# Enclosed CO2 laser cutter, floor-standing

## Who and why
- Small firms that cut technical textiles, mesh, felt and acrylic. They buy from our dealers, who install and service the machine.
- They need large sheets cut cleanly indoors, with the smoke kept off the goods.

## What it must do
- Cut anywhere in a field of 1300 x 900 mm, with at least 100 W of laser output
- Top travel speed: 900 mm/s side to side, 400 mm/s front to back
- Repeat an outline within 0.2 mm
- Take goods up to 150 mm thick and 50 kg, loaded at 650 to 850 mm above the floor
- Let fallen offcuts be cleared from the front, with goods still in place
- Open for loading with less than 100 N, and stay open
- Let a dealer's fitter reach laser source, optics and electrics without taking the cabinet apart

## Where it must fit
- At most 2.2 m wide and 1.65 m deep, to pass a double doorway; at most 2.0 m high when open
- At most 500 kg; moved over a level floor without a truck
- Single-phase 230 V, 1500 W
- The customer's chiller (10 mm hose), air pump (6 mm hose), exhaust fan (150 mm hose) and network cable

## Safety
- Class 1 to IEC 60825-1 when shut
- Guard interlocks to ISO 13849-1, performance level d

## Business
- 300 machines a year
- Factory cost: 6,000 euros
- We have sheet-metal, welding, coating and machining shops. Regular suppliers do castings, mouldings, extrusions, forgings, plating, circuit boards, optics and drives.

---

**What the room leaves**

The field is 1300 x 900 and the depth limit 1650. A table that carries the goods under a fixed beam needs its own 900 plus 900 of stroke, 1800 in all, and it would have to accelerate 50 kg. So the goods lie still and mirrors carry the light: flying optics. The price is a beam path that changes by 1300 + 900 = 2200 mm from corner to corner, so the spot will vary a little.

The cost target picks the source. A radio-frequency metal laser above 100 W would take most of 6,000 euros. A sealed glass tube of 130 W costs a fraction, but is 1600 long and needs water. It lies across the back, behind a wall, and fires to the left. Mirror 1 turns the beam forward, mirror 2 rides on the gantry, and mirror 3 sends it down through a lens of 50.8 mm focal length. Tube and corner mirror together set the body's width at 1940.

**Moving the head**

A 16 mm ball screw of 20 mm lead would have to turn at 2700 rpm for 900 mm/s. Over 1.4 m it whirls at about 1000 rpm (15.1 x 10^7 x 13 / 1400²). I take steel-cord HTD 3M belts, 15 wide, on 30-tooth pulleys, with a 2:1 belt stage before them: 45 mm for each motor turn, so 1200 rpm at full X speed.

The X stepper's working torque of 0.6 Nm gives 0.6 x 2 / 0.0143 = 84 N. The head should weigh about 0.9 kg, and 10 m/s² takes 9 N plus drag. For Y, 1.0 Nm gives 140 N; gantry and head, some 11 kg, need 55 N for 5 m/s².

Two Y motors could rack the gantry if one lost steps, and would need a second driver. One motor in the middle turns a 12 mm stainless shaft to both side belts. At the peak of 3 Nm each half carries 1.5 Nm over 800 mm and winds up 0.11 mm at the belt, nearly alike on both sides.

The head runs on one 15 mm profile rail on a hollow aluminium beam, 50 x 40. Between the Y blocks, 1510 apart, the head bends it 0.05 mm (8.8 x 1510³ / (48 x 69,000 x 178,000)). V-wheels would be cheaper, but they wear loose, and the repeat target is 0.2 mm.

The deck is welded, so it won't be flat. Each Y rail therefore lies on its own extruded beam on two pads, with a shim picked for each pad. Oversize holes let the second rail be set parallel by running the gantry.

The pulley axles of X and Y share one fork, used seven times. It is cut from channel extrusion, and both bearing seats are bored in one pass, so they line up. Slots in its foot let it slide to tension the belt.

**A lift with an empty middle**

Offcuts must fall through the bed, so a scissor lift in the middle is out. Four Tr20x4 screws stand at the sides, joined by one endless belt to one stepper. At 3 Nm and 30 % efficiency they lift 1414 N; 50 kg of goods and about 25 kg of bed weigh 736 N. Below 50 % efficiency a screw can't be driven back, so no brake is needed. Travel is 200 mm, which leaves room for a fixture under 150 mm goods.

The goods lie on 50 aluminium knife-edge blades at a pitch of 27. Honeycomb would hold small offcuts and catch smoke. Under the blades a 35° hopper leads to a drawer. The drawer comes out 750 mm, which brings the heap under the hopper's mouth out in front of the cabinet. Exhaust is drawn through holes in the hopper's rear plate, meant to take smoke down, away from the goods.

**Shell, lid and guards**

At 300 a year, moulds and press tools for large covers don't pay back. The skin is DC01 sheet, 1.5 mm thick and 1.2 on the lid, laser-cut, folded and powder-coated, on a welded frame of 40 x 40 tube. The deck is 3 mm, with pressed-in nuts for the drives. Mirror plates and lens mounts are milled or turned.

The lid takes the cabinet's front apron with it, so a sheet slides in level with the deck at 750. Two 500 N gas struts have an arm of 78 mm about the hinge when it is open, but only 20 mm when shut.

Lid, both upper doors, tube cover, lift door and drawer each have a two-contact magnetic switch. They are chained into two channels that drop two relays in the laser supply's enable loop; a water flow switch lies in the same circuit. The electrics' door opens on no beam and has only a lock.

Motor cable, sensor lead, pointer lead and air hose run through a drag chain beside the right rail into the hollow X beam. Only hose and pointer lead go on to the head, through a second chain. The high-voltage lead has a deck grommet of its own.

**Building and servicing it**

The frame is welded and coated first. The lift belt is laid in slack and each screw steps into its loop; then come bed, Y rails, drives, drawer and the electrical plate. Gantry beam and head are built on the bench. The hood is welded, coated and fitted out apart, then lowered over the finished axes, so its inner wall is open below where the belts pass. The lid and the upper doors go on last, and the mirrors are set by three screws each. For a new tube, the rear cover opens 1890 wide; the caps come off and the tube lifts out backwards.

**Check**

What must change below isn't in the model yet. The lid struts, the guard interlocks, the standing height, the power budget and a stop for raised goods have to be put right before it is released.

- Field: met. The lens axis covers 1300 x 900, the blades 1327 x 930.
- Laser output: to be tested. The tube is rated at 130 W, but with all supplies at full load and, as I guess, 85 % efficient, the power limit leaves 130 x (1500 x 0.85 - 360 - 108) / 1050 = 100 W.
- Speed: to be tested. The forces suffice, but only 7 mm remain beyond the field, so the head reverses inside it and full-width lines can't run at 900 mm/s to their ends.
- Repeat within 0.2 mm: to be tested. The drives run open loop, and shaft wind-up takes 0.11 mm at peak torque.
- Thickness: met, 200 mm. Nothing stops a user raising thick goods into the head or the gantry beam, or driving these into raised goods. Light barriers along the gantry's front and rear, at the nozzle's height, must be added to halt the axes and the lift's rise.
- 50 kg: met for lift, as above, and for strength: even on the middle of one bed rail it makes 490 x 1406 / 4 / 2025 = 85 of 235 N/mm². Spread evenly, it sags each bed rail by 1 mm (5 x 250 x 1406³ / (384 x 210,000 x 40,500)), which takes up some of the focus.
- Loading height: missed for some thick goods, met for sheets, 750 mm. Thick goods go in with the gantry at the rear and are lowered before it moves; pieces that would reach under the head must be set down on the lowered bed, at 600 mm for 150 mm goods, which misses the 650 asked. The whole machine must stand 60 mm higher: these goods then go in at 660 and sheets at 810, and it is 1841 high when open. How the frame is carried so far above its feet and casters has to be worked out. The open lid's handles are then 1834 up and some 470 behind the front; whether short users can reach them to shut it has to be tried.
- Offcuts from the front: met for all that slides into the drawer. Whether light scraps cling to the exhaust holes is to be tested.
- Smoke off the goods: to be tested with the customer's fan, above all under a sheet that covers the bed and leaves little draught above it. If smoke hangs there, the exhaust needs a second mouth above the deck.
- Opening: missed, as the lid doesn't stay open below about 23°. The force is to be tested; I estimate 65 N at the handles. Fully open, the struts hold it. Below that angle it sinks and must be led by hand, the cost of the short strut arm. Let go there, it could trap fingers on the deck, so the struts need mounts that give a longer arm when shut; where these clear the head has to be worked out.
- Service access: met, by five doors and covers: tube and mirror 1 from the rear, mirror 2 from the left, the electrics from the right. The head lies under the lid.
- Size: met. 1964 wide over the hinges, 1462 deep from lid handle to exhaust spigot, 1781 high when open, and 1841 once it stands 60 mm higher.
- Mass: to be weighed; the estimate is 420 kg.
- Moving: met on a level floor. Four casters of 200 kg carry about 105 kg each.
- Power: to be tested. The supplies' rated outputs add up to 1050 + 360 + 108 = 1518 W before losses, though they seldom peak together. The controller must therefore cap the laser supply's current at 23 of its 30 mA, which isn't set yet and takes all of the tube's 30 W in hand: with the guessed 85 %, the draw is (1050 x 23 / 30 + 360 + 108) / 0.85 = 1498 W. If more is measured, the cap must go lower, and the 100 W of laser output are missed. Nothing is left for the tube's ageing either, so a more efficient laser supply or a smaller motor supply has to be worked out.
- Connections: met, with 10 mm hose barbs, a 6 mm push-in union, a 150 mm spigot and an Ethernet socket.
- Class 1: to be tested, above all at the gap behind the lid, at the tube cover's vents and at the acrylic window, which a stray focused beam could burn. If it burns through, another pane has to be found.
- Performance level d: missed. The guard magnets aren't coded and the relays aren't force-guided. Coded switches and a certified safety relay must replace them, with two force-guided contactors in the laser supply's mains that this relay monitors. Which coded switches fit the six guards, and where relay and contactors find room on the electrical plate, has to be worked out. That adds to the factory cost, and the level reached has to be calculated.
- Factory cost: not costed; suppliers' prices and shop hours have to be added up first. The glass tube, open-loop steppers, single Y motor, repeated fork and tool-free sheet parts serve it.

design.py (build123d, millimetres) builds the pieces and their assembly, and ends with product, the parts list, where each made piece names the folder of its shop programs. Part 1 of 5:

FILE: design.py
"""Enclosed CO2 laser cutter with a blade bed of 1300 x 900."""
import math
from collections import defaultdict
from contextlib import contextmanager

from build123d import *


# Cabinet
HALF_WIDTH, DEPTH, TOP = 970, 1420, 1080
BAY = 715  # half the opening between the consoles
KNEE, SLOPE_RUN = 985, 140  # the consoles' slope starts at this height and runs so far back
DECK, BAND = 750, 670
SKIN, DECK_T, BRACKET_T = 1.5, 3, 4  # every bend has an inside radius of one thickness
RIM, BASE_FLANGE = 30, 26
HOOD_SCREWS = [(x, y) for x in (-954, 954) for y in (330, 680, 1030)]
SILL_EAR_X, SILL_EAR_W, SILL_PITCH, SILL_SCREW_Y = 294, 120, 60, 1404  # the rear wall's ears, under the tube cover's inner hinges
SILL_SCREWS = [(s * SILL_EAR_X + k * SILL_PITCH / 2, SILL_SCREW_Y) for s in (-1, 1) for k in (-1, 1)]
LEG_X, LEG_Y = 710, 5
WALL_Y, WALL_SLOT, WALL_SLOT_X = 1195, 14, 690
BELT_NOTCH = (735, 835, 833)
BEAM_HOLE = 50
COVER_Y, GUTTER_DROP, GUTTER_LIP = 741, 37, 11
HANDLE, HANDLE_CUT, HANDLE_DEPTH, HANDLE_X, HANDLE_Z = (102, 32), (94, 24), 20, 442, 606
NAMEPLATE, NAMEPLATE_AT = (245, 64, 1), (-515, 708)
PANEL, PANEL_CUT, PANEL_X = (168, 105), (156, 93), -842
BUTTON_HOLE, BUTTON_X, KEY_AT, STOP_AT = 22.3, (787, 908), (-870, 232), (-925, 232)
LAMP_Y, LAMP_LENGTH, LAMP_STUDS, LAMP_STUD_Z, LAMP_AT = 315, 250, 100, 1062, (20, -34)

# Frame of 40 x 40 tube
TUBE, TUBE_WALL, BEARER_WALL = 40, 2, 4
FRAME_X, FRAME_FRONT, FRAME_REAR, FRAME_LOW, FRAME_HIGH = 928, 25, 1395, 100, DECK - DECK_T
OUTER_X, FRONT_Y, REAR_Y = FRAME_X - TUBE / 2, FRAME_FRONT + TUBE / 2, FRAME_REAR - TUBE / 2
LOW_Z, HIGH_Z, BEARER_Z, MID_Y = FRAME_LOW + TUBE / 2, FRAME_HIGH - TUBE / 2, 240, 1080
BEARER_TOP, BEARER_UNDER = BEARER_Z + TUBE / 2, FRAME_HIGH - TUBE
INNER_DEPTH = FRAME_REAR - FRAME_FRONT - 2 * TUBE
FOOT_PLATE, FOOT_PLATE_T, FOOT_AT, CASTER_AT, CASTER_HOLES = 160, 8, 52, 120, 50
FLOOR_T, NUT_STRIP = 1.2, (22, 100, 8)

# Doors, sized across from the hinge and along it, and the rear sockets
DOOR_DEPTH, DOOR_GAP, HINGE_IN, LOCK_IN, LOCK_HOLE = 15, 2, 60, 32, 19.2
HINGE_T, HINGE_HOLES, PILOT = 6, (14, 12), 3.2
UPPER_DOOR, UPPER_DOOR_AT = (876, 246), (680, 915)
LOWER_DOOR, LOWER_DOOR_AT, DOOR_EARTH = (1196, 466), (710, 395), (-520, 0)
TUBE_COVER, TUBE_COVER_Z, COVER_EARTH, COVER_HANDLE, COVER_LOCK = (246, 1886), 915, (-90, 730), (70, 780), 855
KEEPER_DEPTH, KEEPER_LIP = DOOR_DEPTH + 0.3, 12
GUARD_IN, GUARD_ALONG, GUARD_HOLE, GUARD_TAIL, TAB_W, TAB_T, DRAWER_GUARD_Z = 25, 70, 12.5, 17, 30, 3, 620  # guard switches, from the door's free edge
SOCKET_X, MAINS_Z, DATA_Z, RELAY_Z, AIR_Z, WATER_Z = 831, 220, 320, 380, 440, (440, 520)
FAN, FAN_X, FAN_Z, FAN_HOLES = 80, 841, 560, 71.5
PORT_HOLE, INLET_CUT = 14.2, (27.5, 47.5)

# Lid
LID_X, LID_ANGLE, HINGE_Y, HINGE_Z, LID_TAIL, BUMPER_T = 712, 87, 720, 1066, 14, 3
LID_LOW, LID_REAR = DECK + BUMPER_T, HINGE_Y + LID_TAIL
LID_T, LID_HEEL, LID_CHEEK_T = 1.2, 25, 4  # its skin; the flange along its rear edge; the welded sides
LID_SWING = Pos(0, HINGE_Y, HINGE_Z) * Rot(-LID_ANGLE, 0, 0) * Pos(0, -HINGE_Y, -HINGE_Z)
WINDOW, WINDOW_R, WINDOW_Y, PANE, PANE_T = (1184, 407), 80, 446, (1270, 492), 4
WINDOW_SCREWS = [(270 * i, WINDOW_Y + 230 * j) for i in range(-2, 3) for j in (-1, 1)] + [(617 * i, WINDOW_Y + 165 * j) for i in (-1, 1) for j in (-1, 0, 1)]
STIFFENER, STIFFENER_Y, APRON_HANDLE_Z = (50, 28), 146, 850
STRUT_X, STRUT_LOW, STRUT_HIGH, LUG_T = 689, (400, 1020), (636, 1069), 8  # the upper eye as the lid lies shut
STRUT_TUBE, STRUT_ROD, STRUT_STROKE, EYE_W, STUD_D, BUSH_D = 170, 195, 120, 10, 8, 11
LID_STUD, CONSOLE_STUD, STUD_PITCH = (6, 7.5, 14, 12), (8, 8, 18, 16), 1  # thread and its length, collar and its spanner flats
PIN_SHOULDER, LID_PLAY, MAGNET, MAGNET_SEAT, MAGNET_Z = 12, 1, (10, 5), 10.1, 762.5

# Bed and lift
BED_X, BED_FRONT, BED_REAR, BED_TUBE = 713, 73, 1047, (20, 40)
BED_Y, BED_UNDER, BED_GAP = (BED_FRONT + BED_REAR) / 2, DECK - BED_TUBE[1], 3
BLADES, BLADE_PITCH, BLADE_T, BLADE_H, BLADE_LENGTH, RACK_T, RACK_IN = 50, 27, 4, 25, 930, 2, 35
BLADE_X = [(k - (BLADES - 1) / 2) * BLADE_PITCH for k in range(BLADES)]
WORK, WORK_Y = (1370, 785, 2), 630
Z_TRAVEL, Z_OVERRUN, LEAD, SCREW_D, SCREW_Y = 200, 5, 4, 20, (220, 900)  # Tr20x4
NUT_Z, NUT_HOLES, HANGER_T, HANGER_W, HANGER_SCREWS, HANGER_X, HANGER_Z, BED_LUG_T = 655, 28, 5, 56, 32, 709, 692, 5
FLANGE_HOLES, FLANGE_H, Z_PULLEY_R, Z_BELT_T, Z_BELT_Z = 71, 22, 23.3, 2, 294
Z_MOTOR_X, Z_PAD_T, Z_PLATE_T, ROLLER_R, ROLLER_Y = -865, 10, 6, 30, 70
NEMA34, NEMA34_FLANGE, NEMA34_SHAFT = 69.6, 8, 32
HOPPER, HOPPER_TOP, HOPPER_LOW, HOPPER_ANGLE = (690, 480), BED_UNDER - RACK_T - Z_TRAVEL - Z_OVERRUN, 285, 35
LEDGE_TOP = HOPPER_TOP - SKIN  # the tubes that carry the hopper
HOPPER_RUN = (HOPPER_TOP - HOPPER_LOW) / math.tan(math.radians(HOPPER_ANGLE))
HOPPER_SLANT = math.hypot(HOPPER_RUN, HOPPER_TOP - HOPPER_LOW)
DUCT_D, DUCT_Z, DUCT_END = 150, 382, 1460
DRAWER_X, DRAWER_Z, DRAWER_TRAVEL, TRAY_Z, TRAY_END = 708, (102, 666), 750, (205, 272), 800  # travel and tray
RUNNER_W, SLIDE_T, SLIDE_Y, SLIDE_LENGTH, SLIDE_FIXINGS, TRAY_FIXINGS = 30, 12.7, 70, 1000, (60, 500, 900), (110, 660)

# Guides: 15 mm profile rails with M4 screws at 60, blocks with holes on 26 x 26
X_TRAVEL, Y_TRAVEL, OVERRUN, WORK_FRONT = 1300, 900, 7, 105
HEAD_X, HEAD_Y = -445, 315  # where the nozzle stands
RAIL_H, RAIL_PITCH, RAIL_SEAT, BLOCK, BLOCK_HOLES = 12.5, 60, 7.2, (57, 34, 24), 26
BUFFER, BUFFER_Z, STOP_T, STOP_W, STOP_EAR, STOP_HOLES = (12, 14), 16, 12, 32, 10, 21
RAIL_X, PAD_T, SHIM_T, PAD_Y, PAD_HOLES, PAD_LENGTH = 755, 5, 1, (200, 1010), 26, 70
Y_BEAM, Y_BEAM_ENDS, X_BEAM, X_BEAM_END, BEAM_WALL, BEAM_SEAT = (44, 24), (92, 1118), (50, 40), 850, 3, 6
BEAM_BACK, X_RAIL_BACK, X_BELT_BACK, X_CHAIN_BACK = 50, 43, 70, 112  # middles, behind the lens axis
X_RAIL_LENGTH, Y_RAIL_LENGTH = 1370, 970
Y_RAIL_MID = WORK_FRONT + Y_TRAVEL / 2 + BEAM_BACK
X_STOP, Y_STOP = ((travel + BLOCK[0] + STOP_T) / 2 + OVERRUN + BUFFER[1] for travel in (X_TRAVEL, Y_TRAVEL))
Y_BEAM_Z = DECK + PAD_T + SHIM_T
Y_RAIL_Z = Y_BEAM_Z + Y_BEAM[1]
FOOT_Z, FOOT_T, END_T, CARRIAGE_T = Y_RAIL_Z + BLOCK[2], 8, 6, 5
X_BEAM_Z = FOOT_Z + FOOT_T
X_RAIL_Z = X_BEAM_Z + X_BEAM[1]
END_TOP, CARRIAGE_Z = X_RAIL_Z + END_T, X_RAIL_Z + BLOCK[2]
CARRIAGE_TOP = CARRIAGE_Z + CARRIAGE_T
FOOT_SCREWS = [(x, y) for x in (728, 822) for y in (-14, 14)]
END_SCREWS = [(x, BEAM_BACK - 14) for x in (730, 790, 838)]
BEAM_PORTS, BEAM_PORT_D, BEAM_PORT_Z, TRAY_SCREWS = (-590, -260), 22, 19.5, (-80, 300, 680)

# Belt drives: HTD 3M belts 15 wide, pulleys of 30 and 60 teeth
BELT_PITCH, BELT_W, BELT_T, TEETH, WHEEL_TEETH, PULLEY_R, WHEEL_R, PULLEY_W = 3, 15, 1.5, 30, 60, 14, 28.3, 20
AXLE_H, SHAFT_D, SHAFT_FLAT, CENTRES, OUTBOARD = 38.5, 12, 5.5, 134, 35
FORK, FORK_BASE, FORK_HOLES, CHEEK, CHEEK_T, FORK_TOP, BEARING_D = (40, 72), 7, (30, 58), 42, 8, 57.5, 28
CLIP_AT, CLIP_T, CLIP_GROOVE, SHAFT_END, SHAFT_LONG, CENTRE_END = 21.6, 1.2, 10, 25, 45, 63
SHAFT_GAP = 4  # the reduction belt passes here once a coupling is slid back
Y_BELT_X, Y_IDLER_Y, Y_SHAFT_Y, X_DRIVE_X, X_IDLER_X = 800, 75, 1238, -820, 775
JACK, JACK_AT, JACK_HOLES, JACK_Z = (36, 12, 12), 52, 22, 4.5
NEMA23, NEMA23_PILOT, MOTOR_FACE, MOTOR_FOOT = 47.14, 38.1, 15, [(-12, -7), (-12, 13)]
CLAMP, CLAMP_HOLES, X_CLAMP_AT, Y_CLAMP_AT = (18, 34, 6), 25, 28, 35
SENSOR, SENSOR_HOLE, SENSOR_GRIP = (33, 12, 15), 28, 9.5
X_SENSOR_AT, Y_SENSOR_AT, LID_SENSOR_AT = (-673, 68), (1083, 797), (716, 40)  # as x, y; y, z; and x, y
Z_SENSOR_X, Z_SENSOR_Z, VANE = 703, LEDGE_TOP + SENSOR[2] / 2, (20, 3)

# Drag chains
LINK, LINK_H, LINK_W, ANCHOR_H, ANCHOR_HOLES = 30, 15, 30, 9, [(-34, -7), (-34, 7)]
LINK_BEND, LINK_STOP, LINK_SAG = 30, 42, 3  # degrees a pin: as hose and cables hold the loop open, at its stop, and backward
X_LINKS, X_CHAIN_FIXED, X_CHAIN_LOW, X_CHAIN_HIGH, X_CHAIN_LEAD = 33, -105, 860, 948, 28
Y_LINKS, Y_CHAIN_FIXED, Y_CHAIN_X, Y_CHAIN_BACK = 24, 620, 868, 30
SHELF_TOP, SHELF_T, TRAY_T, TRAY_SCREW_Y, VALVE_AT = X_CHAIN_HIGH - ANCHOR_H, 3, 2, 11, (-8, 62)

# Optics: mirrors 25 x 3, lens 20 x 2 of 50.8 focal length, tube 80 x 1600
LASER_X, LASER_Y, LASER_Z, TUBE_D, TUBE_LENGTH, MOUNT_X = -910, 1310, 905, 80, 1600, 400
LINER_T, LINER_SQUEEZE, SADDLE_T, SADDLE_W, SADDLE_DROP, CAP_HOLES, SADDLE_HOLES = 8, 2.4, 15, 126, 80, 110, 40
MIRROR_D, MIRROR_T, MIRROR_THREAD, RING_T, MIRROR_APERTURE, LENS_APERTURE = 25, 3, 26, 4, 17, 14
MIRROR_PLATE, MIRROR_LIP, MIRROR_GAP = (50, 44, 8), 1, 3
SEAT_AT = MIRROR_LIP + MIRROR_GAP  # from the mirror's face to the face that the adjusters bear on
ADJUSTERS, SPRINGS, SPRING_FITTED, SPRING_WIRE, SPRING_D = [(20, -16), (20, 16), (-20, 0)], [(0, -17.5), (0, 17.5)], 9, 0.7, 5
STAND_T, STAND_FOOT, STAND_HOLES, APERTURE, APERTURE_FLARE = 6, 36, [(-15, 26), (15, 26)], (32, 18), 5
HEAD_W, HEAD_BODY_D, HEAD_BODY_LOW, HEAD_BASE_T, HEAD_HOLES, BEAM_BORE, POINTER_X, POINTER_HOLE = 68, 38, 823, 4, (58, 26), 16, -29, 6.1
NOZZLE_Z, NOZZLE_H, NOZZLE_D, NOZZLE_SPIGOT, ORIFICE, AIR_PORT, AIR_PORT_Z = 760, 30, 27, 7, 2.5, 9.73, 23  # the port is G1/8
LENS_TUBE, LENS_THREAD, LENS_D, LENS_T, LENS_AT, LENS_BORE, LENS_SEAT, RING_NOSE = (25, 83), 22, 20, 2, 13, 17, 20.1, 1.5
THUMB_Z, FOCUS_DOWN, FOCUS_UP, HEAD_TAP, SPRING_TAP = 835, 27, 3, 9, 7
PEDESTAL_X, PEDESTAL_Y, PEDESTAL_T = (-930, -860, -822), (1260, 1335), 5

# Partition, electrical plate and its units, with places as y, z and sizes as width, height, depth
PLATE_X, PLATE_T, PLATE_Y, PLATE_Z, PLATE_STEP, EARTH_AT = 797, 2, (150, 1270), (248, 715), (1000, 630), (1150, 290)
PARTITION_X, HATCH_LAP, MULLION_Y = PLATE_X - PLATE_T, (20, 7), 600  # the partition's face toward the electrics; how far the plate laps its hatches
PARTITION_EARTH = (1290, 240)
PLATE_SCREWS = [(y, z) for y in (160, MULLION_Y, 1260) for z in (265, 600)]
WAYS = {"console": (1130, 680), "lift": (1185, 680), "earth": (1290, 200), "drawer": (110, DRAWER_GUARD_Z)}  # grommets in the partition
UPPER_ROW, LOWER_ROW, DUCT_ROW, DUCT_PITCH, EAR = 515, 300, 400, 20, 6
UNITS = {"Controller": ([260], UPPER_ROW, (180, 120, 36)), "Stepper driver": ([400, 460, 520], UPPER_ROW, (36, 118, 76)),
         "Motor supply": ([680], UPPER_ROW, (215, 115, 50)), "Logic supply": ([900], UPPER_ROW, (160, 98, 38)),
         "Laser supply": ([1130], UPPER_ROW, (240, 140, 90)), "Mains filter": ([960, 1060], LOWER_ROW, (64, 70, 40))}
RAIL_UNITS = {"Contactor": ([420], (54, 80, 80)), "Relay": ([466, 500, 540], (28, 70, 65)), "Terminal strip": ([660], (140, 50, 42)), "Breaker": ([800], (54, 80, 70))}
DIN_RAIL_Y, DUCT_SCREWS = (360, 860), (200, 710, 1150)
BOARD, BOARD_Y, STANDOFF = (170, 60, 1.6), 270, 10
BOARD_HOLES = [(u, v) for u in (-80, 80) for v in (-25, 25)] + [(u, 4) for u in (-58, 22)]
TERMINALS = {name: DUCT_PITCH * (k - 3.5) for k, name in enumerate(("enable", "laser", "power", "reset", "guards a", "guards b", "flow", "supply"))}
GROMMETS = [(Y_CHAIN_X, 700), (842, 90), (-842, 90), (830, 1320), (-797, 1322), (832, 1120), (870, 1280)]  # the last is the high-voltage lead's alone
GROMMET_HOLE = 34

PITCH = {3: 0.5, 4: 0.7, 5: 0.8, 6: 1, 8: 1.25, 16: 2}
CLEAR = {3: 3.4, 4: 4.5, 5: 5.5, 6: 6.6, 8: 9}
CLINCH_HOLE = {4: 5.4, 5: 6.4}
X, Y, Z = Vector(1, 0, 0), Vector(0, 1, 0), Vector(0, 0, 1)
SIDES = (1, -1)
CUT = Mode.SUBTRACT
SLOPE_ANGLE = math.degrees(math.atan2(TOP - KNEE, SLOPE_RUN))
SLOPE_UP = Vector(0, SLOPE_RUN, TOP - KNEE).normalized()
SLOPE_OUT = X.cross(SLOPE_UP)


# Features

def seat(origin, x_dir=X, z_dir=Z):
    return Plane(origin=origin, x_dir=x_dir, z_dir=z_dir).location


def spot(at, *point):
    return (at * Pos(*point)).position


def heading(at, way):
    return spot(at, *way) - at.position


def grid(a, b):
    """Four points on a rectangle about the origin."""
    return [(i * a / 2, j * b / 2) for i in SIDES for j in SIDES]


def tangents(before, corner, after, radius):
    """Where an arc of that radius leaves and joins the two lines at a corner, and its middle."""
    a, b = (before - corner).normalized(), (after - corner).normalized()
    half = math.radians(a.get_angle(b)) / 2
    return corner + a * (radius / math.tan(half)), corner + (a + b).normalized() * (radius / math.sin(half) - radius), corner + b * (radius / math.tan(half))


def outline(plane, corners):
    """A closed sketch through corners (u, v), or (u, v, radius) where they are rounded."""
    points, edges, ends = [Vector(*c[:2]) for c in corners], [], []
    for k, corner in enumerate(corners):
        if corner[2:] and corner[2]:
            arc = tangents(points[k - 1], points[k], points[(k + 1) % len(points)], corner[2])
            edges.append(Edge.make_three_point_arc(*arc))
            ends.append((arc[0], arc[2]))
        else:
            ends.append((points[k], points[k]))
    edges += [Edge.make_line(a[1], b[0]) for a, b in zip(ends, ends[1:] + ends[:1]) if (a[1] - b[0]).length > 1e-6]
    return plane * Face(Wire(edges))


def prism(plane, corners, length, mode=Mode.ADD):
    extrude(outline(plane, corners), amount=length, dir=plane.z_dir, mode=mode)


def slab(plane, size, length, radius=0, at=((0, 0),), mode=Mode.ADD):
    """Rectangles with round corners, extruded from the plane."""
    corners = [(i * size[0] / 2, j * size[1] / 2) for i, j in ((1, 1), (-1, 1), (-1, -1), (1, -1))]
    extrude([outline(plane, [(u + a, v + b, radius) for a, b in corners]) for u, v in at], amount=length, dir=plane.z_dir, mode=mode)


def slots(plane, size, length, at=((0, 0),), mode=CUT):
    """Slots with round ends, along the longer of their two sizes."""
    with BuildSketch(plane, mode=Mode.PRIVATE) as sketch:
        with Locations(*at):
            SlotOverall(max(size), min(size), rotation=90 * (size[1] > size[0]))
    extrude(sketch.sketch, amount=length, dir=plane.z_dir, mode=mode)


def block(xs, ys, zs, mode=Mode.ADD):
    with Locations([tuple(sum(r) / 2 for r in (xs, ys, zs))]):
        Box(*(abs(r[1] - r[0]) for r in (xs, ys, zs)), mode=mode)


def rods(points, way, d, length, mode=Mode.ADD):
    with Locations([Plane(origin=p, z_dir=way).location for p in points]):
        Cylinder(d / 2, length, align=(Align.CENTER, Align.CENTER, Align.MIN), mode=mode)


def holes(points, way, d, depth):
    rods(points, way, d, depth, CUT)


def blind_taps(points, way, d, depth):
    """Threads at their major diameter, with the core drilled three pitches deeper."""
    holes(points, way, d, depth)
    holes(points, way, d - PITCH[d], depth + 3 * PITCH[d])


def turned(profile, mode=Mode.ADD):
    """A profile of (radius, z) revolved about Z."""
    revolve(outline(Plane.XZ, profile), Axis.Z, mode=mode)


def hexagon(across, low, high, mode=Mode.ADD):
    r = across / math.sqrt(3)
    prism(Plane.XY.offset(low), [(r * math.cos(k * math.pi / 3), r * math.sin(k * math.pi / 3)) for k in range(6)], high - low, mode)


def fold(plane, path, t, length):
    """Sheet folded along a path, with its thickness to the left of it, extruded from the plane."""
    points = [Vector(*p) for p in path]
    ways = [(b - a).normalized() for a, b in zip(points, points[1:])]
    near, far = [], []
    for p, a, b in zip(points, ways[:1] + ways, ways + ways[-1:]):
        turn, q = a.cross(b).Z, p + Z.cross(a + b) * (t / (1 + a.dot(b)))
        radii = (0, 0) if abs(turn) < 1e-9 else (2 * t, t) if turn > 0 else (t, 2 * t)
        near.append((p.X, p.Y, radii[0]))
        far.append((q.X, q.Y, radii[1]))
    prism(plane, near + far[::-1], length)


def flange(start, end, inward, down, depth, t, mitres=(0, 0), grow=0, lip=0):
    """A flange along the outer corner from start to end, on a sheet that ends two thicknesses short of it.
    mitres: the angles of the folds that it meets; grow: how far the leg reaches past the bend; lip: a return at its tip."""
    start, end = Vector(start), Vector(end)
    along, length = (end - start).normalized(), (end - start).length
    back = lambda k, deep: deep * math.tan(math.radians(mitres[k] / 2)) + 0.3 * bool(mitres[k])
    if along.dot(inward.cross(down)) < 0:
        return flange(end, start, inward, down, depth, t, mitres[::-1], grow, lip)
    a, b, leg = back(0, 2 * t), length - back(1, 2 * t), depth - 2 * t * bool(lip)
    fold(Plane(start + along * a, inward, along), [(lip, depth), (0, depth), (0, 0), (3 * t, 0)] if lip else [(0, 2 * t), (0, 0), (3 * t, 0)], t, b - a)
    prism(Plane(start, down, inward), [(2 * t, a - grow), (leg, back(0, leg) - grow), (leg, length - back(1, leg) + grow), (2 * t, b + grow)], t)


def pan(width, height, depth, plain_edge=False):
    """A panel with its face on z = 0 and four flanges below it, or three, with a plain edge toward -x."""
    a, b, r = width / 2, height / 2, 2 * SKIN
    start = -a if plain_edge else r - a
    block((start, a - r), (r - b, b - r), (-SKIN, 0))
    for s in SIDES:
        if s > 0 or not plain_edge:
            flange((s * a, r - b, 0), (s * a, b - r, 0), -s * X, -Z, depth, SKIN)
        flange((start, s * b, 0), (a - r, s * b, 0), -s * Y, -Z, depth, SKIN)


def box_tube(size, wall, length):
    """Tube along Z from z = 0."""
    slab(Plane.XY, size, length, 2 * wall)
    slab(Plane.XY, (size[0] - 2 * wall, size[1] - 2 * wall), length, wall, mode=CUT)


def rail_holes(length):
    count = int((length - 30) // RAIL_PITCH) + 1
    return [(k - (count - 1) / 2) * RAIL_PITCH for k in range(count)]


def on_slope(x):
    return Plane((x, SLOPE_RUN / 2, (KNEE + TOP) / 2), X, SLOPE_OUT)


def upper_door_seat(side):
    return Plane((side * HALF_WIDTH, *UPPER_DOOR_AT), -Y, side * X)


def lower_door_seat(side):
    return Plane((side * (FRAME_X + SKIN), *LOWER_DOOR_AT), -Y, side * X)


TUBE_COVER_SEAT = Plane((0, DEPTH, TUBE_COVER_Z), Z, Y)


def hinge_places(size):
    gaps = 3 if size == TUBE_COVER else 1
    return [(-size[0] / 2 - DOOR_GAP / 2, (1 - 2 * k / gaps) * (size[1] / 2 - HINGE_IN)) for k in range(gaps + 1)]


def hinge_holes(size, leaf):
    """Pilot holes for the leaves on the door (1) or on the cabinet (-1)."""
    return [(u + leaf * HINGE_HOLES[0], v + s * HINGE_HOLES[1]) for u, v in hinge_places(size) for s in SIDES]


def lock_places(size):
    """Along the free edge: one lock in the middle, or on the long tube cover one beside each handle."""
    return [s * COVER_LOCK for s in SIDES] if size == TUBE_COVER else [0]


def doorway(plane, size):
    slab(plane.offset(-SKIN), (size[0] + 2 * DOOR_GAP, size[1] + 2 * DOOR_GAP), SKIN, 3, mode=CUT)
    holes([plane.from_local_coords(p) for p in hinge_holes(size, -1)], -plane.z_dir, PILOT, SKIN)


# Frame

def frame_tube(length, size=(TUBE, TUBE)):
    with BuildPart() as part:
        box_tube(size, TUBE_WALL, length)
    return part.part


def make_long_tube():
    return frame_tube(2 * FRAME_X)


def top_tube(reliefs):
    """Lies under the deck, with its face +x up; reliefs: x and y from its middle, for the deck's nuts."""
    with BuildPart() as part:
        box_tube((TUBE, TUBE), TUBE_WALL, 2 * FRAME_X)
        holes([(TUBE / 2, -y, FRAME_X + x) for x, y in reliefs], -X, 10.5, TUBE_WALL)
    return part.part


def make_front_tube():
    return top_tube([(s * Y_BELT_X + k * FORK_HOLES[0] / 2, Y_IDLER_Y - FORK_HOLES[1] / 2 - FRONT_Y) for s in SIDES for k in SIDES])


def make_rear_tube():
    return top_tube([(OUTBOARD + u, Y_SHAFT_Y + CENTRES + v - REAR_Y) for u, v in MOTOR_FOOT])


def make_cross_tube():
    return frame_tube(INNER_DEPTH)


def make_post():
    return frame_tube(FRAME_HIGH - FRAME_LOW - 2 * TUBE)


def make_mid_post():
    return frame_tube(BEARER_UNDER - BEARER_TOP)


def make_bay_tube():
    """Its face +y lies up, and is tapped for the lift's two switches."""
    length = 2 * RAIL_X - TUBE
    with BuildPart() as part:
        box_tube((TUBE, TUBE), TUBE_WALL, length)
        holes([(0, TUBE / 2, length / 2 + s * Z_SENSOR_X) for s in SIDES], -Y, 3, TUBE_WALL)
    return part.part


def bearer(strips):
    """Runs back from the front posts, with its drilled face toward +x; strips: where nut strips are plug-welded inside it."""
    start = FRAME_FRONT + TUBE
    with BuildPart() as part:
        box_tube((TUBE, TUBE), BEARER_WALL, INNER_DEPTH)
        holes([(TUBE / 2, 0, y + s * FLANGE_HOLES / 2 - start) for y in strips for s in SIDES], -X, CLEAR[8], BEARER_WALL)
        holes([(TUBE / 2, 0, y - start) for y in strips], -X, 10, BEARER_WALL)
    return part.part


def make_rail_bearer():
    return bearer(SCREW_Y)


def make_screw_bearer():
    return bearer((*SCREW_Y, BED_Y))


def make_nut_strip():
    with BuildPart() as part:
        slab(Plane.XY, NUT_STRIP[:2], NUT_STRIP[2], 3)
        holes([(0, s * FLANGE_HOLES / 2, 0) for s in SIDES], Z, 8, NUT_STRIP[2])
    return part.part


def make_runner_tube():
    with BuildPart() as part:
        box_tube((RUNNER_W, TUBE), TUBE_WALL, SLIDE_LENGTH)
        holes([(RUNNER_W / 2, 0, y) for y in SLIDE_FIXINGS], -X, PILOT, TUBE_WALL)
    return part.part


def make_foot_plate():
    with BuildPart() as part:
        slab(Plane.XY, (FOOT_PLATE, FOOT_PLATE), FOOT_PLATE_T, 6, [(FOOT_PLATE / 2, FOOT_PLATE / 2)])
        holes([(FOOT_AT, FOOT_AT, 0)], Z, 16, FOOT_PLATE_T)
        holes([(CASTER_AT + u, CASTER_AT + v, 0) for u, v in grid(CASTER_HOLES, CASTER_HOLES)], Z, 8, FOOT_PLATE_T)
    return part.part


def make_floor():
    with BuildPart() as part:
        slab(Plane.XY, (2 * OUTER_X, INNER_DEPTH), FLOOR_T, 2)
    return part.part


def plate_outline(front, rear, inset=(0, 0)):
    """The electrical plate between two ys, or a hatch that it laps by inset. Its rear upper corner is stepped down under the cable ways."""
    (a, b), r = inset, 5
    low, high, (step_y, step_z) = PLATE_Z[0] + b, PLATE_Z[1] - b, PLATE_STEP
    top = [(rear - a, step_z - b, r), (step_y - a, step_z - b, r), (step_y - a, high, r)] if rear > step_y else [(rear - a, high, r)]
    return [(front + a, low, r), (rear - a, low, r), *top, (front + a, high, r)]


def make_partition():
    """Walls the electrics off from the cutting chamber, from floor to deck. The lift's screws go in by its two hatches, which the electrical plate shuts."""
    plane, (front, rear) = Plane.YZ.offset(PARTITION_X - SKIN), PLATE_Y
    with BuildPart() as part:
        block((PARTITION_X - SKIN, PARTITION_X), (LEG_Y + 2, DEPTH - LEG_Y - 2), (FRAME_LOW + TUBE + FLOOR_T, FRAME_HIGH))
        slab(plane, (TUBE + 1, 2 * TUBE), SKIN, 1, [(y, FRAME_HIGH) for y in (FRONT_Y, REAR_Y)], CUT)
        for span in ((front, MULLION_Y), (MULLION_Y, rear)):
            prism(plane, plate_outline(*span, HATCH_LAP), SKIN, CUT)
        holes([(PARTITION_X, *p) for p in PLATE_SCREWS], -X, CLINCH_HOLE[5], SKIN)
        holes([(PARTITION_X, *p) for p in WAYS.values()], -X, GROMMET_HOLE, SKIN)
        holes([(PARTITION_X, *PARTITION_EARTH)], -X, 5, SKIN)
    return part.part


def hopper_plate(half, lipped, pierced=False):
    """Its upper face lies on z = 0 and runs down the slope toward -y."""
    low, lip, a = half - HOPPER_RUN, 50, math.radians(HOPPER_ANGLE)
    neck = half - 3 * math.cos(a)
    with BuildPart() as part:
        prism(Plane.XY.offset(-SKIN), [(-neck, -3), (-low, -HOPPER_SLANT), (low, -HOPPER_SLANT), (neck, -3)], SKIN)
        if lipped:
            fold(Plane.YZ.offset(-neck), [(lip * math.cos(a), -lip * math.sin(a)), (0, 0), (-3, 0)], SKIN, 2 * neck)
        if pierced:  # the fumes leave here for the duct
            middle, reach = (DUCT_Z - HOPPER_TOP + SKIN * math.cos(a)) / math.sin(a), DUCT_D / 2 - 12
            field = [(17 * (i + j % 2 / 2), 15 * j) for i in range(-5, 6) for j in range(-8, 9)]
            holes([(u, middle + v, 0) for u, v in field if math.hypot(u, v * math.sin(a)) < reach], -Z, 13, SKIN)
    return part.part


def make_hopper_front():
    return hopper_plate(HOPPER[0], True)


def make_hopper_rear():
    return hopper_plate(HOPPER[0], True, True)


def make_hopper_side():
    return hopper_plate(HOPPER[1], False)


DUCT_START = BED_Y + HOPPER[1] - (HOPPER_TOP - DUCT_Z) / math.tan(math.radians(HOPPER_ANGLE)) + SKIN / math.sin(math.radians(HOPPER_ANGLE))


def make_duct():
    """For 150 mm exhaust hose; mitred to lie on the hopper."""
    reach, a = 2 * DUCT_D, math.radians(HOPPER_ANGLE)
    with BuildPart() as part:
        rods([(0, -reach, 0)], Y, DUCT_D, DUCT_END - DUCT_START + reach)
        holes([(0, -reach, 0)], Y, DUCT_D - 2 * SKIN, DUCT_END - DUCT_START + reach)
        split(bisect_by=Plane((0, 0, 0), z_dir=(0, math.sin(a), -math.cos(a))))
    return part.part


# Cabinet

def y_unit_seats():
    """The forks on the deck: idlers, side drives, reduction."""
    return [Pos(s * Y_BELT_X, Y_IDLER_Y, DECK) for s in SIDES], [seat((s * Y_BELT_X, Y_SHAFT_Y, DECK), -s * X) for s in SIDES], Pos(0, Y_SHAFT_Y, DECK)


def tube_bracket_holes():
    return [(SADDLE_T / 2 + 22, s * SADDLE_HOLES / 2) for s in SIDES]


def pedestal_holes():
    return [(PEDESTAL_X[2] - 11, y) for y in (PEDESTAL_Y[0] + 14, PEDESTAL_Y[1] - 14)]


Y_CHAIN_SEAT = seat((Y_CHAIN_X, Y_CHAIN_FIXED, DECK + ANCHOR_H), -Y)
Y_MOTOR_SEAT = Pos(OUTBOARD, Y_SHAFT_Y + CENTRES, DECK)


def deck_nuts():
    """The clinch nuts' places, by thread."""
    idlers, drives, middle = y_unit_seats()
    m5 = [spot(at, u, v) for at in (*idlers, *drives, middle) for u, v in grid(*FORK_HOLES)] + [spot(Y_MOTOR_SEAT, *p) for p in MOTOR_FOOT]
    m5 += [(s * MOUNT_X + u, LASER_Y + v, DECK) for s in SIDES for u, v in tube_bracket_holes()] + [(*p, DECK) for p in pedestal_holes() + HOOD_SCREWS + SILL_SCREWS]
    m4 = [spot(at, s * JACK_HOLES / 2, JACK_AT) for at in idlers for s in SIDES] + [spot(Y_CHAIN_SEAT, u, v, -ANCHOR_H) for u, v in ANCHOR_HOLES]
    return {5: m5, 4: m4}


PAD_SCREWS = [(s * RAIL_X + k * PAD_HOLES / 2, y) for s in SIDES for y in PAD_Y for k in SIDES]


def make_deck():
    w, r, t = HALF_WIDTH, 2 * DECK_T, DECK_T
    with BuildPart() as part:
        block((r - w, w - r), (r, DEPTH - r), (DECK - t, DECK))
        for y, inward in ((0, Y), (DEPTH, -Y)):
            flange((r - w, y, DECK), (w - r, y, DECK), inward, -Z, DECK - BAND, t, grow=r)
        for s in SIDES:
            flange((s * w, r, DECK), (s * w, DEPTH - r, DECK), -s * X, -Z, DECK - BAND, t, grow=t - 0.5, lip=w - FRAME_X - t)
        slab(Plane.XY.offset(DECK - t), (2 * (BED_X + BED_GAP), BED_REAR - BED_FRONT + 2 * BED_GAP), t, 3, [(0, BED_Y)], CUT)
        for d, points in deck_nuts().items():
            holes(points, -Z, CLINCH_HOLE[d], t)
        holes([(LID_SENSOR_AT[0] + SENSOR_HOLE, LID_SENSOR_AT[1], DECK)], -Z, 3, t)
        holes([(*p, DECK) for p in GROMMETS], -Z, GROMMET_HOLE, t)
        holes([(*p, DECK) for p in PAD_SCREWS], -Z, CLEAR[6], t)  # room for the screws' tips under a thinner shim
    return part.part


def leg_panel(side):
    """Front leg, side and rear leg in one."""
    x, out, rear = side * LEG_X, side * (FRAME_X + SKIN), DEPTH - LEG_Y
    path = [(x, FRAME_FRONT), (x, LEG_Y), (out, LEG_Y), (out, rear), (x, rear), (x, FRAME_REAR)]
    back = Plane((0, rear, 0), X, -Y)
    with BuildPart() as part:
        fold(Plane.XY.offset(FRAME_LOW), path[::side], SKIN, BAND - FRAME_LOW)
        doorway(lower_door_seat(side), LOWER_DOOR)
        if side > 0:  # fan, mains, data, relay contacts and air
            for k in range(-4, 5):
                slots(back, (2 * round(math.sqrt((FAN / 2 - 2) ** 2 - (9 * k) ** 2)), 6), SKIN, [(FAN_X, FAN_Z + 9 * k)])
            holes([(FAN_X + u, rear, FAN_Z + v) for u, v in grid(FAN_HOLES, FAN_HOLES)], -Y, CLEAR[4], SKIN)
            slab(back, INLET_CUT, SKIN, 1, [(SOCKET_X, MAINS_Z)], CUT)
            holes([(SOCKET_X, rear, z) for z in (DATA_Z, RELAY_Z)], -Y, BUTTON_HOLE, SKIN)
        holes([(side * SOCKET_X, rear, z) for z in ((AIR_Z,) if side > 0 else WATER_Z)], -Y, PORT_HOLE, SKIN)
    return part.part


def make_right_leg():
    return leg_panel(1)


def make_left_leg():
    return leg_panel(-1)


REAR_PANEL_Z = (FRAME_LOW + BAND) / 2


def make_rear_panel():
    with BuildPart() as part:
        pan(2 * LEG_X, BAND - FRAME_LOW, DEPTH - LEG_Y - FRAME_REAR)
        holes([(0, DUCT_Z - REAR_PANEL_Z, 0)], -Z, DUCT_D + 0.6, SKIN)
    return part.part


def profile_flanges(x, inward, low, rear):
    """The rim along a console's inner edge: apron, slope and top."""
    corners = [Vector(x, 0, low), Vector(x, 0, KNEE), Vector(x, SLOPE_RUN, TOP), Vector(x, rear, TOP)]
    folds = (0, 90 - SLOPE_ANGLE, SLOPE_ANGLE, 0)
    for k, down in enumerate((Y, -SLOPE_OUT, -Z)):
        flange(corners[k], corners[k + 1], inward, down, RIM, SKIN, folds[k:k + 2])


def console(side):
    r, x = 2 * SKIN, side * BAY
    with BuildPart() as part:
        fold(Plane.YZ.offset(BAY + r if side > 0 else -HALF_WIDTH), [(DEPTH, TOP), (SLOPE_RUN, TOP), (0, KNEE), (0, DECK + r)], SKIN, HALF_WIDTH - BAY - r)
        profile_flanges(x, side * X, DECK + r, DEPTH - 2)
        flange((side * (BAY + r), 0, DECK), (side * (HALF_WIDTH - 2), 0, DECK), Z, Y, BASE_FLANGE, SKIN)
        holes([(x, HINGE_Y, HINGE_Z)], side * X, CLEAR[8], SKIN)
        holes([(x, LAMP_Y + s * LAMP_STUDS / 2, LAMP_STUD_Z) for s in SIDES], side * X, 4, SKIN)
        if side > 0:
            holes([on_slope(u).origin for u in BUTTON_X], -SLOPE_OUT, BUTTON_HOLE, SKIN)
        else:
            slab(on_slope(PANEL_X).offset(-SKIN), PANEL_CUT, SKIN, 2, mode=CUT)
            holes([(*KEY_AT, TOP), (*STOP_AT, TOP)], -Z, BUTTON_HOLE, SKIN)
    return part.part


def make_right_console():
    return console(1)


def make_left_console():
    return console(-1)


def slope_ends(depth):
    """The slope's lower and upper end as y, z, so deep under the outer face."""
    return (depth, KNEE - depth * math.tan(math.radians(45 - SLOPE_ANGLE / 2))), (SLOPE_RUN + depth * math.tan(math.radians(SLOPE_ANGLE / 2)), TOP - depth)


def side_wall(side):
    r, (knee, brow) = 2 * SKIN, slope_ends(SKIN)
    with BuildPart() as part:
        prism(Plane.YZ.offset(HALF_WIDTH - SKIN if side > 0 else -HALF_WIDTH), [(SKIN, DECK + r), (DEPTH, DECK + r), (DEPTH, TOP - SKIN), (*brow, r), (*knee, r)], SKIN)
        flange((side * HALF_WIDTH, RIM, DECK), (side * HALF_WIDTH, FRAME_REAR, DECK), Z, -side * X, BASE_FLANGE, SKIN)
        doorway(upper_door_seat(side), UPPER_DOOR)
        holes([(x, y, DECK) for x, y in HOOD_SCREWS if side * x > 0], Z, CLEAR[6], SKIN)
    return part.part


def make_right_wall():
    return side_wall(1)


def make_left_wall():
    return side_wall(-1)


def make_rear_wall():
    w, r = HALF_WIDTH - SKIN, 2 * SKIN
    with BuildPart() as part:
        block((-w, w), (DEPTH - SKIN, DEPTH), (DECK + r, TOP - SKIN))
        flange((r - w, DEPTH, DECK), (w - r, DEPTH, DECK), Z, -Y, DOOR_DEPTH, SKIN)
        for s in SIDES:
            a, b, root, tip = s * SILL_EAR_X - SILL_EAR_W / 2, s * SILL_EAR_X + SILL_EAR_W / 2, DEPTH - DOOR_DEPTH, DEPTH - BASE_FLANGE
            prism(Plane.XY.offset(DECK), [(a, root), (a, tip, 3), (b, tip, 3), (b, root)], SKIN)
        holes([(*p, DECK) for p in SILL_SCREWS], Z, CLEAR[6], SKIN)
        doorway(TUBE_COVER_SEAT, TUBE_COVER)
    return part.part


def make_bay_wall():
    w, high, r = HALF_WIDTH - SKIN, TOP - SKIN, 2 * SKIN
    inner, outer, notch = BELT_NOTCH
    half = [(WALL_SLOT_X, DECK + WALL_SLOT, 2), (WALL_SLOT_X, DECK), (inner, DECK), (inner, notch, 2), (outer, notch, 2), (outer, DECK),
            (w - BASE_FLANGE, DECK), (w - BASE_FLANGE, DECK + 4), (w, DECK + 4), (w, high), (BAY + 4, high), (BAY + 4, TOP - RIM - 1), (BAY - 2, TOP - RIM - 1), (BAY - 2, high - r)]
    with BuildPart() as part:
        prism(Plane.XZ.offset(-WALL_Y - SKIN), half + [(-c[0], *c[1:]) for c in half[::-1]], SKIN)
        flange((2 - BAY, WALL_Y, high), (BAY - 2, WALL_Y, high), -Z, Y, BASE_FLANGE, SKIN)
        holes([(s * LASER_X, WALL_Y, LASER_Z) for s in SIDES], Y, BEAM_HOLE, SKIN)
    return part.part


def make_top_cover():
    """Its front edge steps down into a gutter that traps the light behind the lid; the open lid's heel stands against the gutter's lip."""
    low, lip = TOP - GUTTER_DROP, spot(LID_SWING, 0, LID_REAR - LID_T, TOP - LID_HEEL).Y - SKIN
    with BuildPart() as part:
        fold(Plane.YZ.offset(-BAY), [(DEPTH, TOP), (COVER_Y, TOP), (COVER_Y, low + SKIN), (lip + 2 * SKIN, low + SKIN)], SKIN, 2 * BAY)
        flange((15 - BAY, lip, low), (BAY - 15, lip, low), Y, Z, GUTTER_LIP, SKIN)
    return part.part


def door(size, vents=(), vent=(70, 6), stud=None, handles=(), plain_edge=False):
    with BuildPart() as part:
        pan(*size, DOOR_DEPTH, plain_edge)
        holes([(*p, 0) for p in hinge_holes(size, 1)], -Z, PILOT, SKIN)
        holes([(size[0] / 2 - LOCK_IN, v, 0) for v in lock_places(size)], -Z, LOCK_HOLE, SKIN)
        if stud:
            holes([(*stud, 0)], -Z, 5, SKIN)
        if vents:
            slots(Plane.XY.offset(-SKIN), vent, SKIN, vents)
        if handles:
            slots(Plane.XY.offset(-SKIN), HANDLE_CUT[::-1], SKIN, handles)
    return part.part


def make_upper_door():
    return door(UPPER_DOOR)


def make_lower_door():
    return door(LOWER_DOOR, [(220 + 85 * i, 18 * j) for i in range(3) for j in range(-5, 6)], stud=DOOR_EARTH)


def make_lift_door():
    """It opens into the cutting chamber, so it has no vents."""
    return door(LOWER_DOOR, stud=DOOR_EARTH)


COVER_HANDLES = [(COVER_HANDLE[0], s * COVER_HANDLE[1]) for s in SIDES]


def make_tube_cover():
    """It lays open the tube and mirror 1. Four hinges carry its lower edge, which needs no flange."""
    return door(TUBE_COVER, [(70 * i, 120 * (j + 0.5)) for i in (-1, 0, 1) for j in range(-6, 6)], (6, 70), COVER_EARTH, COVER_HANDLES, plain_edge=True)


def switch_tab(plane, root, t):
    """Round a guard switch at the plane's origin, from x = root."""
    half = TAB_W / 2
    prism(plane, [(root, -half), (root, half), (-12, half, 6), (-12, -half, 6)], t)
    holes([plane.origin], plane.z_dir, GUARD_HOLE, t)


def make_keeper():
    """From the door's edge: the door shuts against its lip, and the lock's tongue turns behind it. A tab on the lip carries the guard switch."""
    end = GUARD_ALONG + TAB_W / 2
    with BuildPart() as part:
        fold(Plane.XZ.offset(-end), [(24, -SKIN), (4, -SKIN), (4, -KEEPER_DEPTH), (-KEEPER_LIP, -KEEPER_DEPTH)], SKIN, end + 50)
        switch_tab(Plane((-GUARD_IN, GUARD_ALONG, -KEEPER_DEPTH - SKIN), X, Z), GUARD_IN - KEEPER_LIP, SKIN)
    return part.part


def make_switch_tab():
    """Welded to the right leg; it holds the drawer's guard switch."""
    with BuildPart() as part:
        switch_tab(Plane.XY, GUARD_IN + LEG_X - DRAWER_X, TAB_T)
    return part.part


DRAWER_MID = sum(DRAWER_Z) / 2
TRAY_X = RAIL_X - TUBE / 2 - RUNNER_W - SLIDE_T


def make_drawer_front():
    with BuildPart() as part:
        pan(2 * DRAWER_X, DRAWER_Z[1] - DRAWER_Z[0], DOOR_DEPTH)
        slots(Plane.XY.offset(-SKIN), HANDLE_CUT, SKIN, [(s * HANDLE_X, HANDLE_Z - DRAWER_MID) for s in SIDES])
    return part.part


def make_drawer_tray():
    front, (low, high), r, gusset = LEG_Y + SKIN, TRAY_Z, 2 * SKIN, (170, 440)
    with BuildPart() as part:
        block((r - TRAY_X, TRAY_X - r), (front, TRAY_END - r), (low, low + SKIN))
        flange((r - TRAY_X, TRAY_END, low), (TRAY_X - r, TRAY_END, low), -Y, Z, high - low, SKIN)
        for s in SIDES:
            flange((s * TRAY_X, front, low), (s * TRAY_X, TRAY_END - r, low), -s * X, Z, high - low, SKIN)
            prism(Plane.YZ.offset(TRAY_X - SKIN if s > 0 else -TRAY_X), [(front, high), (gusset[0], high), (front + 20, gusset[1]), (front, gusset[1])], SKIN)
            holes([(s * TRAY_X, SLIDE_Y + y, BEARER_Z) for y in TRAY_FIXINGS], -s * X, CLEAR[4], SKIN)
    return part.part


def make_nameplate():
    with BuildPart() as part:
        slab(Plane.XY, NAMEPLATE[:2], NAMEPLATE[2], 3)
    return part.part


# Lid, drawn as it lies shut

def make_lid_cheek():
    t, (knee, brow), (inner_knee, inner_brow) = LID_T, slope_ends(LID_T), slope_ends(RIM)
    edge = [(t, LID_LOW + t, t), (*knee, t), (*brow, t), (LID_REAR - t, TOP - t, t), (LID_REAR - t, TOP - RIM, 3), (*inner_brow, 3), (*inner_knee, 3)]
    ear = [(RIM, MAGNET_Z + 9, 2), (LID_SENSOR_AT[1] + 9, MAGNET_Z + 9, 5), (LID_SENSOR_AT[1] + 9, LID_LOW + t, 5)]  # holds the magnet before the lid switch
    with BuildPart() as part:
        prism(Plane.YZ.offset(-LID_CHEEK_T / 2), edge + ear, LID_CHEEK_T)
        holes([(-LID_CHEEK_T / 2, LID_SENSOR_AT[1], MAGNET_Z)], X, MAGNET_SEAT, LID_CHEEK_T)
        holes([(-LID_CHEEK_T / 2, HINGE_Y, HINGE_Z)], X, BUSH_D, LID_CHEEK_T)
    return part.part


def make_lid():
    with BuildPart() as part:
        fold(Plane.YZ.offset(-LID_X), [(LID_REAR, TOP - LID_HEEL), (LID_REAR, TOP), (SLOPE_RUN, TOP), (0, KNEE), (0, LID_LOW), (RIM, LID_LOW)], LID_T, 2 * LID_X)
        slab(Plane.XY.offset(TOP - LID_T), WINDOW, LID_T, WINDOW_R, [(0, WINDOW_Y)], CUT)
        holes([(*p, TOP) for p in WINDOW_SCREWS], -Z, CLEAR[4], LID_T)
        slots(Plane.XZ.offset(-LID_T), HANDLE_CUT, LID_T, [(s * HANDLE_X, APRON_HANDLE_Z) for s in SIDES])
    return part.part


def make_lid_stiffener():
    """Both legs are stitch-welded to the skin and both ends to the cheeks: the closed box keeps the lid from twisting."""
    (w, h), length = STIFFENER, 2 * (LID_X - LID_CHEEK_T)
    with BuildPart() as part:
        fold(Plane.YZ.offset(-length / 2), [(0, 0), (0, -h), (w, -h), (w, 0)], LID_T, length)
    return part.part


def make_window():
    with BuildPart() as part:
        slab(Plane.XY, PANE, PANE_T, 20, [(0, WINDOW_Y)])
        holes([(*p, 0) for p in WINDOW_SCREWS], Z, CLEAR[5], PANE_T)
    return part.part


def make_lid_lug():
    with BuildPart() as part:
        slab(Plane.XY, (60, 18), LUG_T, 3)
        holes([(0, 0, 0)], Z, 6, LUG_T)
    return part.part

HINGE_BAR_HOLES = {CONSOLE_STUD[0]: STRUT_LOW, 6: (HINGE_Y, HINGE_Z)}  # by thread


def make_hinge_bar():
    """Welded behind the console's rim; it takes the strut's push straight to the hinge pin."""
    (y, z), top, low = STRUT_LOW, TOP - 2 * SKIN, TOP - RIM + 2
    with BuildPart() as part:
        prism(Plane.YZ.offset(-LUG_T / 2), [(y - 15, top, 3), (y - 15, z - 13, 6), (y + 12, z - 13, 6), (y + 45, low, 10), (HINGE_Y + 15, low, 3), (HINGE_Y + 15, top, 3)], LUG_T)
        for d, p in HINGE_BAR_HOLES.items():
            holes([(-LUG_T / 2, *p)], X, d, LUG_T)
    return part.part


def stud_profile(collar, size):
    """The thread and its relief below z = 0, a collar, the journal for the strut's eye, and the groove of a DIN 6799 clip 6."""
    r, neck, (thread, length, collar_d, _) = STUD_D / 2 - 0.03, collar + EYE_W + 0.2, size
    a, b = thread / 2, collar_d / 2
    return [(0, -length), (a - 0.5, -length), (a, 0.5 - length), (a, -1.6), (a - 0.7, -1.6), (a - 0.7, 0), (b, 0), (b, collar), (r, collar), (r, neck), (3, neck), (3, neck + 0.75), (r, neck + 0.75), (r, neck + 2.25), (r - 0.5, neck + 2.75), (0, neck + 2.75)]


def stud(collar, size):
    *_, d, flats = size
    with BuildPart() as part:
        turned(stud_profile(collar, size))
        for s in SIDES:  # spanner flats
            block((-d, d), (s * flats / 2, s * d), (0, collar), CUT)
    return part.part


LID_COLLAR, CONSOLE_COLLAR = (x - STRUT_X - EYE_W / 2 - 0.1 for x in (LID_X - LID_CHEEK_T - LUG_T, BAY + SKIN))


def make_lid_stud():
    return stud(LID_COLLAR, LID_STUD)


def make_console_stud():
    return stud(CONSOLE_COLLAR, CONSOLE_STUD)


BUSH_FLANGE = BAY - LID_X - LID_PLAY
BUSH_PROFILE = [(4.1, 0), (9, 0), (9, BUSH_FLANGE), (BUSH_D / 2 + 0.04, BUSH_FLANGE), (BUSH_D / 2 + 0.04, 7.5), (BUSH_D / 2 - 0.5, 8), (4.1, 8)]


def make_lid_bush():
    with BuildPart() as part:
        turned(BUSH_PROFILE)
    return part.part


# Bed

def make_bed_rail():
    return frame_tube(2 * BED_X, BED_TUBE)


BED_INSIDE = BED_REAR - BED_FRONT - 2 * BED_TUBE[0]


def make_bed_side():
    return frame_tube(BED_INSIDE, BED_TUBE)


def make_bed_lug():
    """About the middle between its screws; hangs under the bed's side."""
    high = BED_UNDER - HANGER_Z
    with BuildPart() as part:
        slab(Plane.XY, (HANGER_W, high + 12), BED_LUG_T, 2, [(0, (high - 12) / 2)])
        holes([(s * HANGER_SCREWS / 2, 0, 0) for s in SIDES], Z, CLEAR[5], BED_LUG_T)
    return part.part


def make_bed_vane():
    """Hangs before the lift's home switch, and leaves it only with the bed at the top, so the way home is always known."""
    with BuildPart() as part:
        block((-VANE[0] / 2, VANE[0] / 2), (-VANE[1], 0), (Z_SENSOR_Z, BED_UNDER))
    return part.part


def make_blade_rack():
    """Its foot lies under the bed rail, from y = 0; the comb stands inside."""
    half, top = BED_X - BED_TUBE[0] - 1, BED_TUBE[1] - 8
    with BuildPart() as part:
        fold(Plane.YZ.offset(-half), [(2, -RACK_T), (RACK_IN, -RACK_T), (RACK_IN, top)], RACK_T, 2 * half)
        slab(Plane.XZ.offset(-RACK_IN), (BLADE_T + 0.3, BLADE_H), RACK_T, at=[(x, BED_TUBE[1] - BLADE_H / 2) for x in BLADE_X], mode=CUT)
    return part.part


BLADE_SECTION = [(-BLADE_T / 2, 0), (BLADE_T / 2, 0), (BLADE_T / 2, BLADE_H - 5), (0.5, BLADE_H), (-0.5, BLADE_H), (-BLADE_T / 2, BLADE_H - 5)]


def make_blade():
    with BuildPart() as part:
        prism(Plane.XY, BLADE_SECTION, BLADE_LENGTH)
    return part.part


def make_nut_hanger():
    """About the lead screw's axis, with the bed toward -x."""
    x = HANGER_X - RAIL_X
    with BuildPart() as part:
        fold(Plane.XZ.offset(-HANGER_W / 2), [(x, HANGER_Z + 12), (x, NUT_Z), (HANGER_W / 2, NUT_Z)], HANGER_T, HANGER_W)
        holes([(0, 0, NUT_Z)], Z, 30.5, HANGER_T)
        holes([(u, v, NUT_Z) for u, v in grid(NUT_HOLES, NUT_HOLES)], Z, 5, HANGER_T)
        holes([(x, s * HANGER_SCREWS / 2, HANGER_Z) for s in SIDES], X, 5, HANGER_T)
    return part.part


ROLLER_X = -RAIL_X - Z_PULLEY_R - Z_BELT_T - ROLLER_R


def make_lift_plate():
    """About the motor's axis; the motor slides in slots to tension the belt."""
    inner, roller = -RAIL_X - Z_MOTOR_X, ROLLER_X - Z_MOTOR_X
    half = [(-50, 50, 6), (roller - 15, ROLLER_Y + 15, 10), (roller + 15, ROLLER_Y + 15, 10), (inner + 18, 50, 6)]
    with BuildPart() as part:
        prism(Plane.XY, half + [(u, -v, r) for u, v, r in half[::-1]], Z_PLATE_T)
        slots(Plane.XY, (81.4, 73.4), Z_PLATE_T)
        slots(Plane.XY, (13.5, CLEAR[5]), Z_PLATE_T, grid(NEMA34, NEMA34))
        holes([(inner, s * FLANGE_HOLES / 2, 0) for s in SIDES], Z, CLEAR[8], Z_PLATE_T)
        holes([(roller, s * ROLLER_Y, 0) for s in SIDES], Z, CLEAR[8], Z_PLATE_T)
    return part.part


def make_lift_pad():
    """Raises the lift plate until the motor's shaft fills its pulley."""
    with BuildPart() as part:
        slab(Plane.XY, (36, 100), Z_PAD_T, 6)
        holes([(0, s * FLANGE_HOLES / 2, 0) for s in SIDES], Z, CLEAR[8], Z_PAD_T)
    return part.part


ROLLER_W, Z_PLATE_Z = 18, BEARER_TOP + Z_PAD_T
POST_H = Z_BELT_Z - ROLLER_W / 2 - Z_PLATE_Z - Z_PLATE_T
ROLLER_POST_PROFILE = [(4.25, 0), (8, 0), (8, POST_H - 2), (6, POST_H), (4.25, POST_H)]


def make_roller_post():
    with BuildPart() as part:
        turned(ROLLER_POST_PROFILE)
    return part.part


# Guides and drives

def make_rail_pad():
    with BuildPart() as part:
        slab(Plane.XY, (Y_BEAM[0] + 10, PAD_LENGTH), PAD_T, 3)
        holes([(s * PAD_HOLES / 2, 0, 0) for s in SIDES], Z, 5, PAD_T)
    return part.part


def make_rail_shim():
    """Its thickness is picked at each pad, so that both rails lie in one plane whatever the welds have drawn."""
    with BuildPart() as part:
        slab(Plane.XY, (Y_BEAM[0], PAD_LENGTH), SHIM_T, 3)
        holes([(s * PAD_HOLES / 2, 0, 0) for s in SIDES], Z, CLEAR[5], SHIM_T)
    return part.part


def make_stop_block():
    """Stands beyond a rail's end, and holds a buffer against the full end face of the guide block."""
    r = BUFFER[0] / 2
    half = [(STOP_W / 2, 0), (STOP_W / 2, STOP_EAR, 1), (r, STOP_EAR, 0.5), (r, BUFFER_Z + r, 3)]
    with BuildPart() as part:
        prism(Plane.YZ.offset(-STOP_T / 2), half + [(-c[0], *c[1:]) for c in half[::-1]], STOP_T)
        holes([(-STOP_T / 2, 0, BUFFER_Z)], X, 4, STOP_T)
        holes([(0, s * STOP_HOLES / 2, 0) for s in SIDES], Z, CLEAR[4], STOP_EAR)
    return part.part


def guide_holes(length, stop):
    """For a rail and its two stop blocks, from the rail's middle."""
    return [(x, 0) for x in rail_holes(length)] + grid(2 * stop, STOP_HOLES)


def beam_section(size, floor, corner):
    """Outline and hollow of an extrusion with a thick seat for the rail and thickened corners."""
    a, b = size[0] / 2, size[0] / 2 - BEAM_WALL
    low, high = floor, size[1] - BEAM_SEAT
    half = [(b - corner, low, 0.5), (b, low + corner, 0.5), (b, high - corner, 0.5), (b - corner, high, 0.5)] if corner else [(b, low, 0.5), (b, high, 0.5)]
    return [(-a, 0, 1), (a, 0, 1), (a, size[1], 1), (-a, size[1], 1)], half + [(-u, v, r) for u, v, r in half[::-1]]


def make_y_beam():
    """From the middle of its rail, along x."""
    outside, hollow = beam_section(Y_BEAM, BEAM_WALL, 0)
    start, length, top = Plane.YZ.offset(Y_BEAM_ENDS[0] - Y_RAIL_MID), Y_BEAM_ENDS[1] - Y_BEAM_ENDS[0], Y_BEAM[1]
    feet = [(y - Y_RAIL_MID, s * PAD_HOLES / 2) for y in PAD_Y for s in SIDES]
    with BuildPart() as part:
        prism(start, outside, length)
        prism(start, hollow, length, CUT)
        holes([(*p, top) for p in guide_holes(Y_RAIL_LENGTH, Y_STOP)], -Z, 4, BEAM_SEAT)
        holes([(*p, top) for p in feet], -Z, 10.5, BEAM_SEAT)
        holes([(*p, 0) for p in feet], Z, CLEAR[6], BEAM_WALL)  # oversize for M5, to set the rails parallel
        holes([(Y_SENSOR_AT[0] - Y_RAIL_MID, Y_BEAM[0] / 2, Y_SENSOR_AT[1] - SENSOR_HOLE - Y_BEAM_Z)], -Y, 3, BEAM_WALL)
    return part.part


X_BEAM_FLOOR = 5
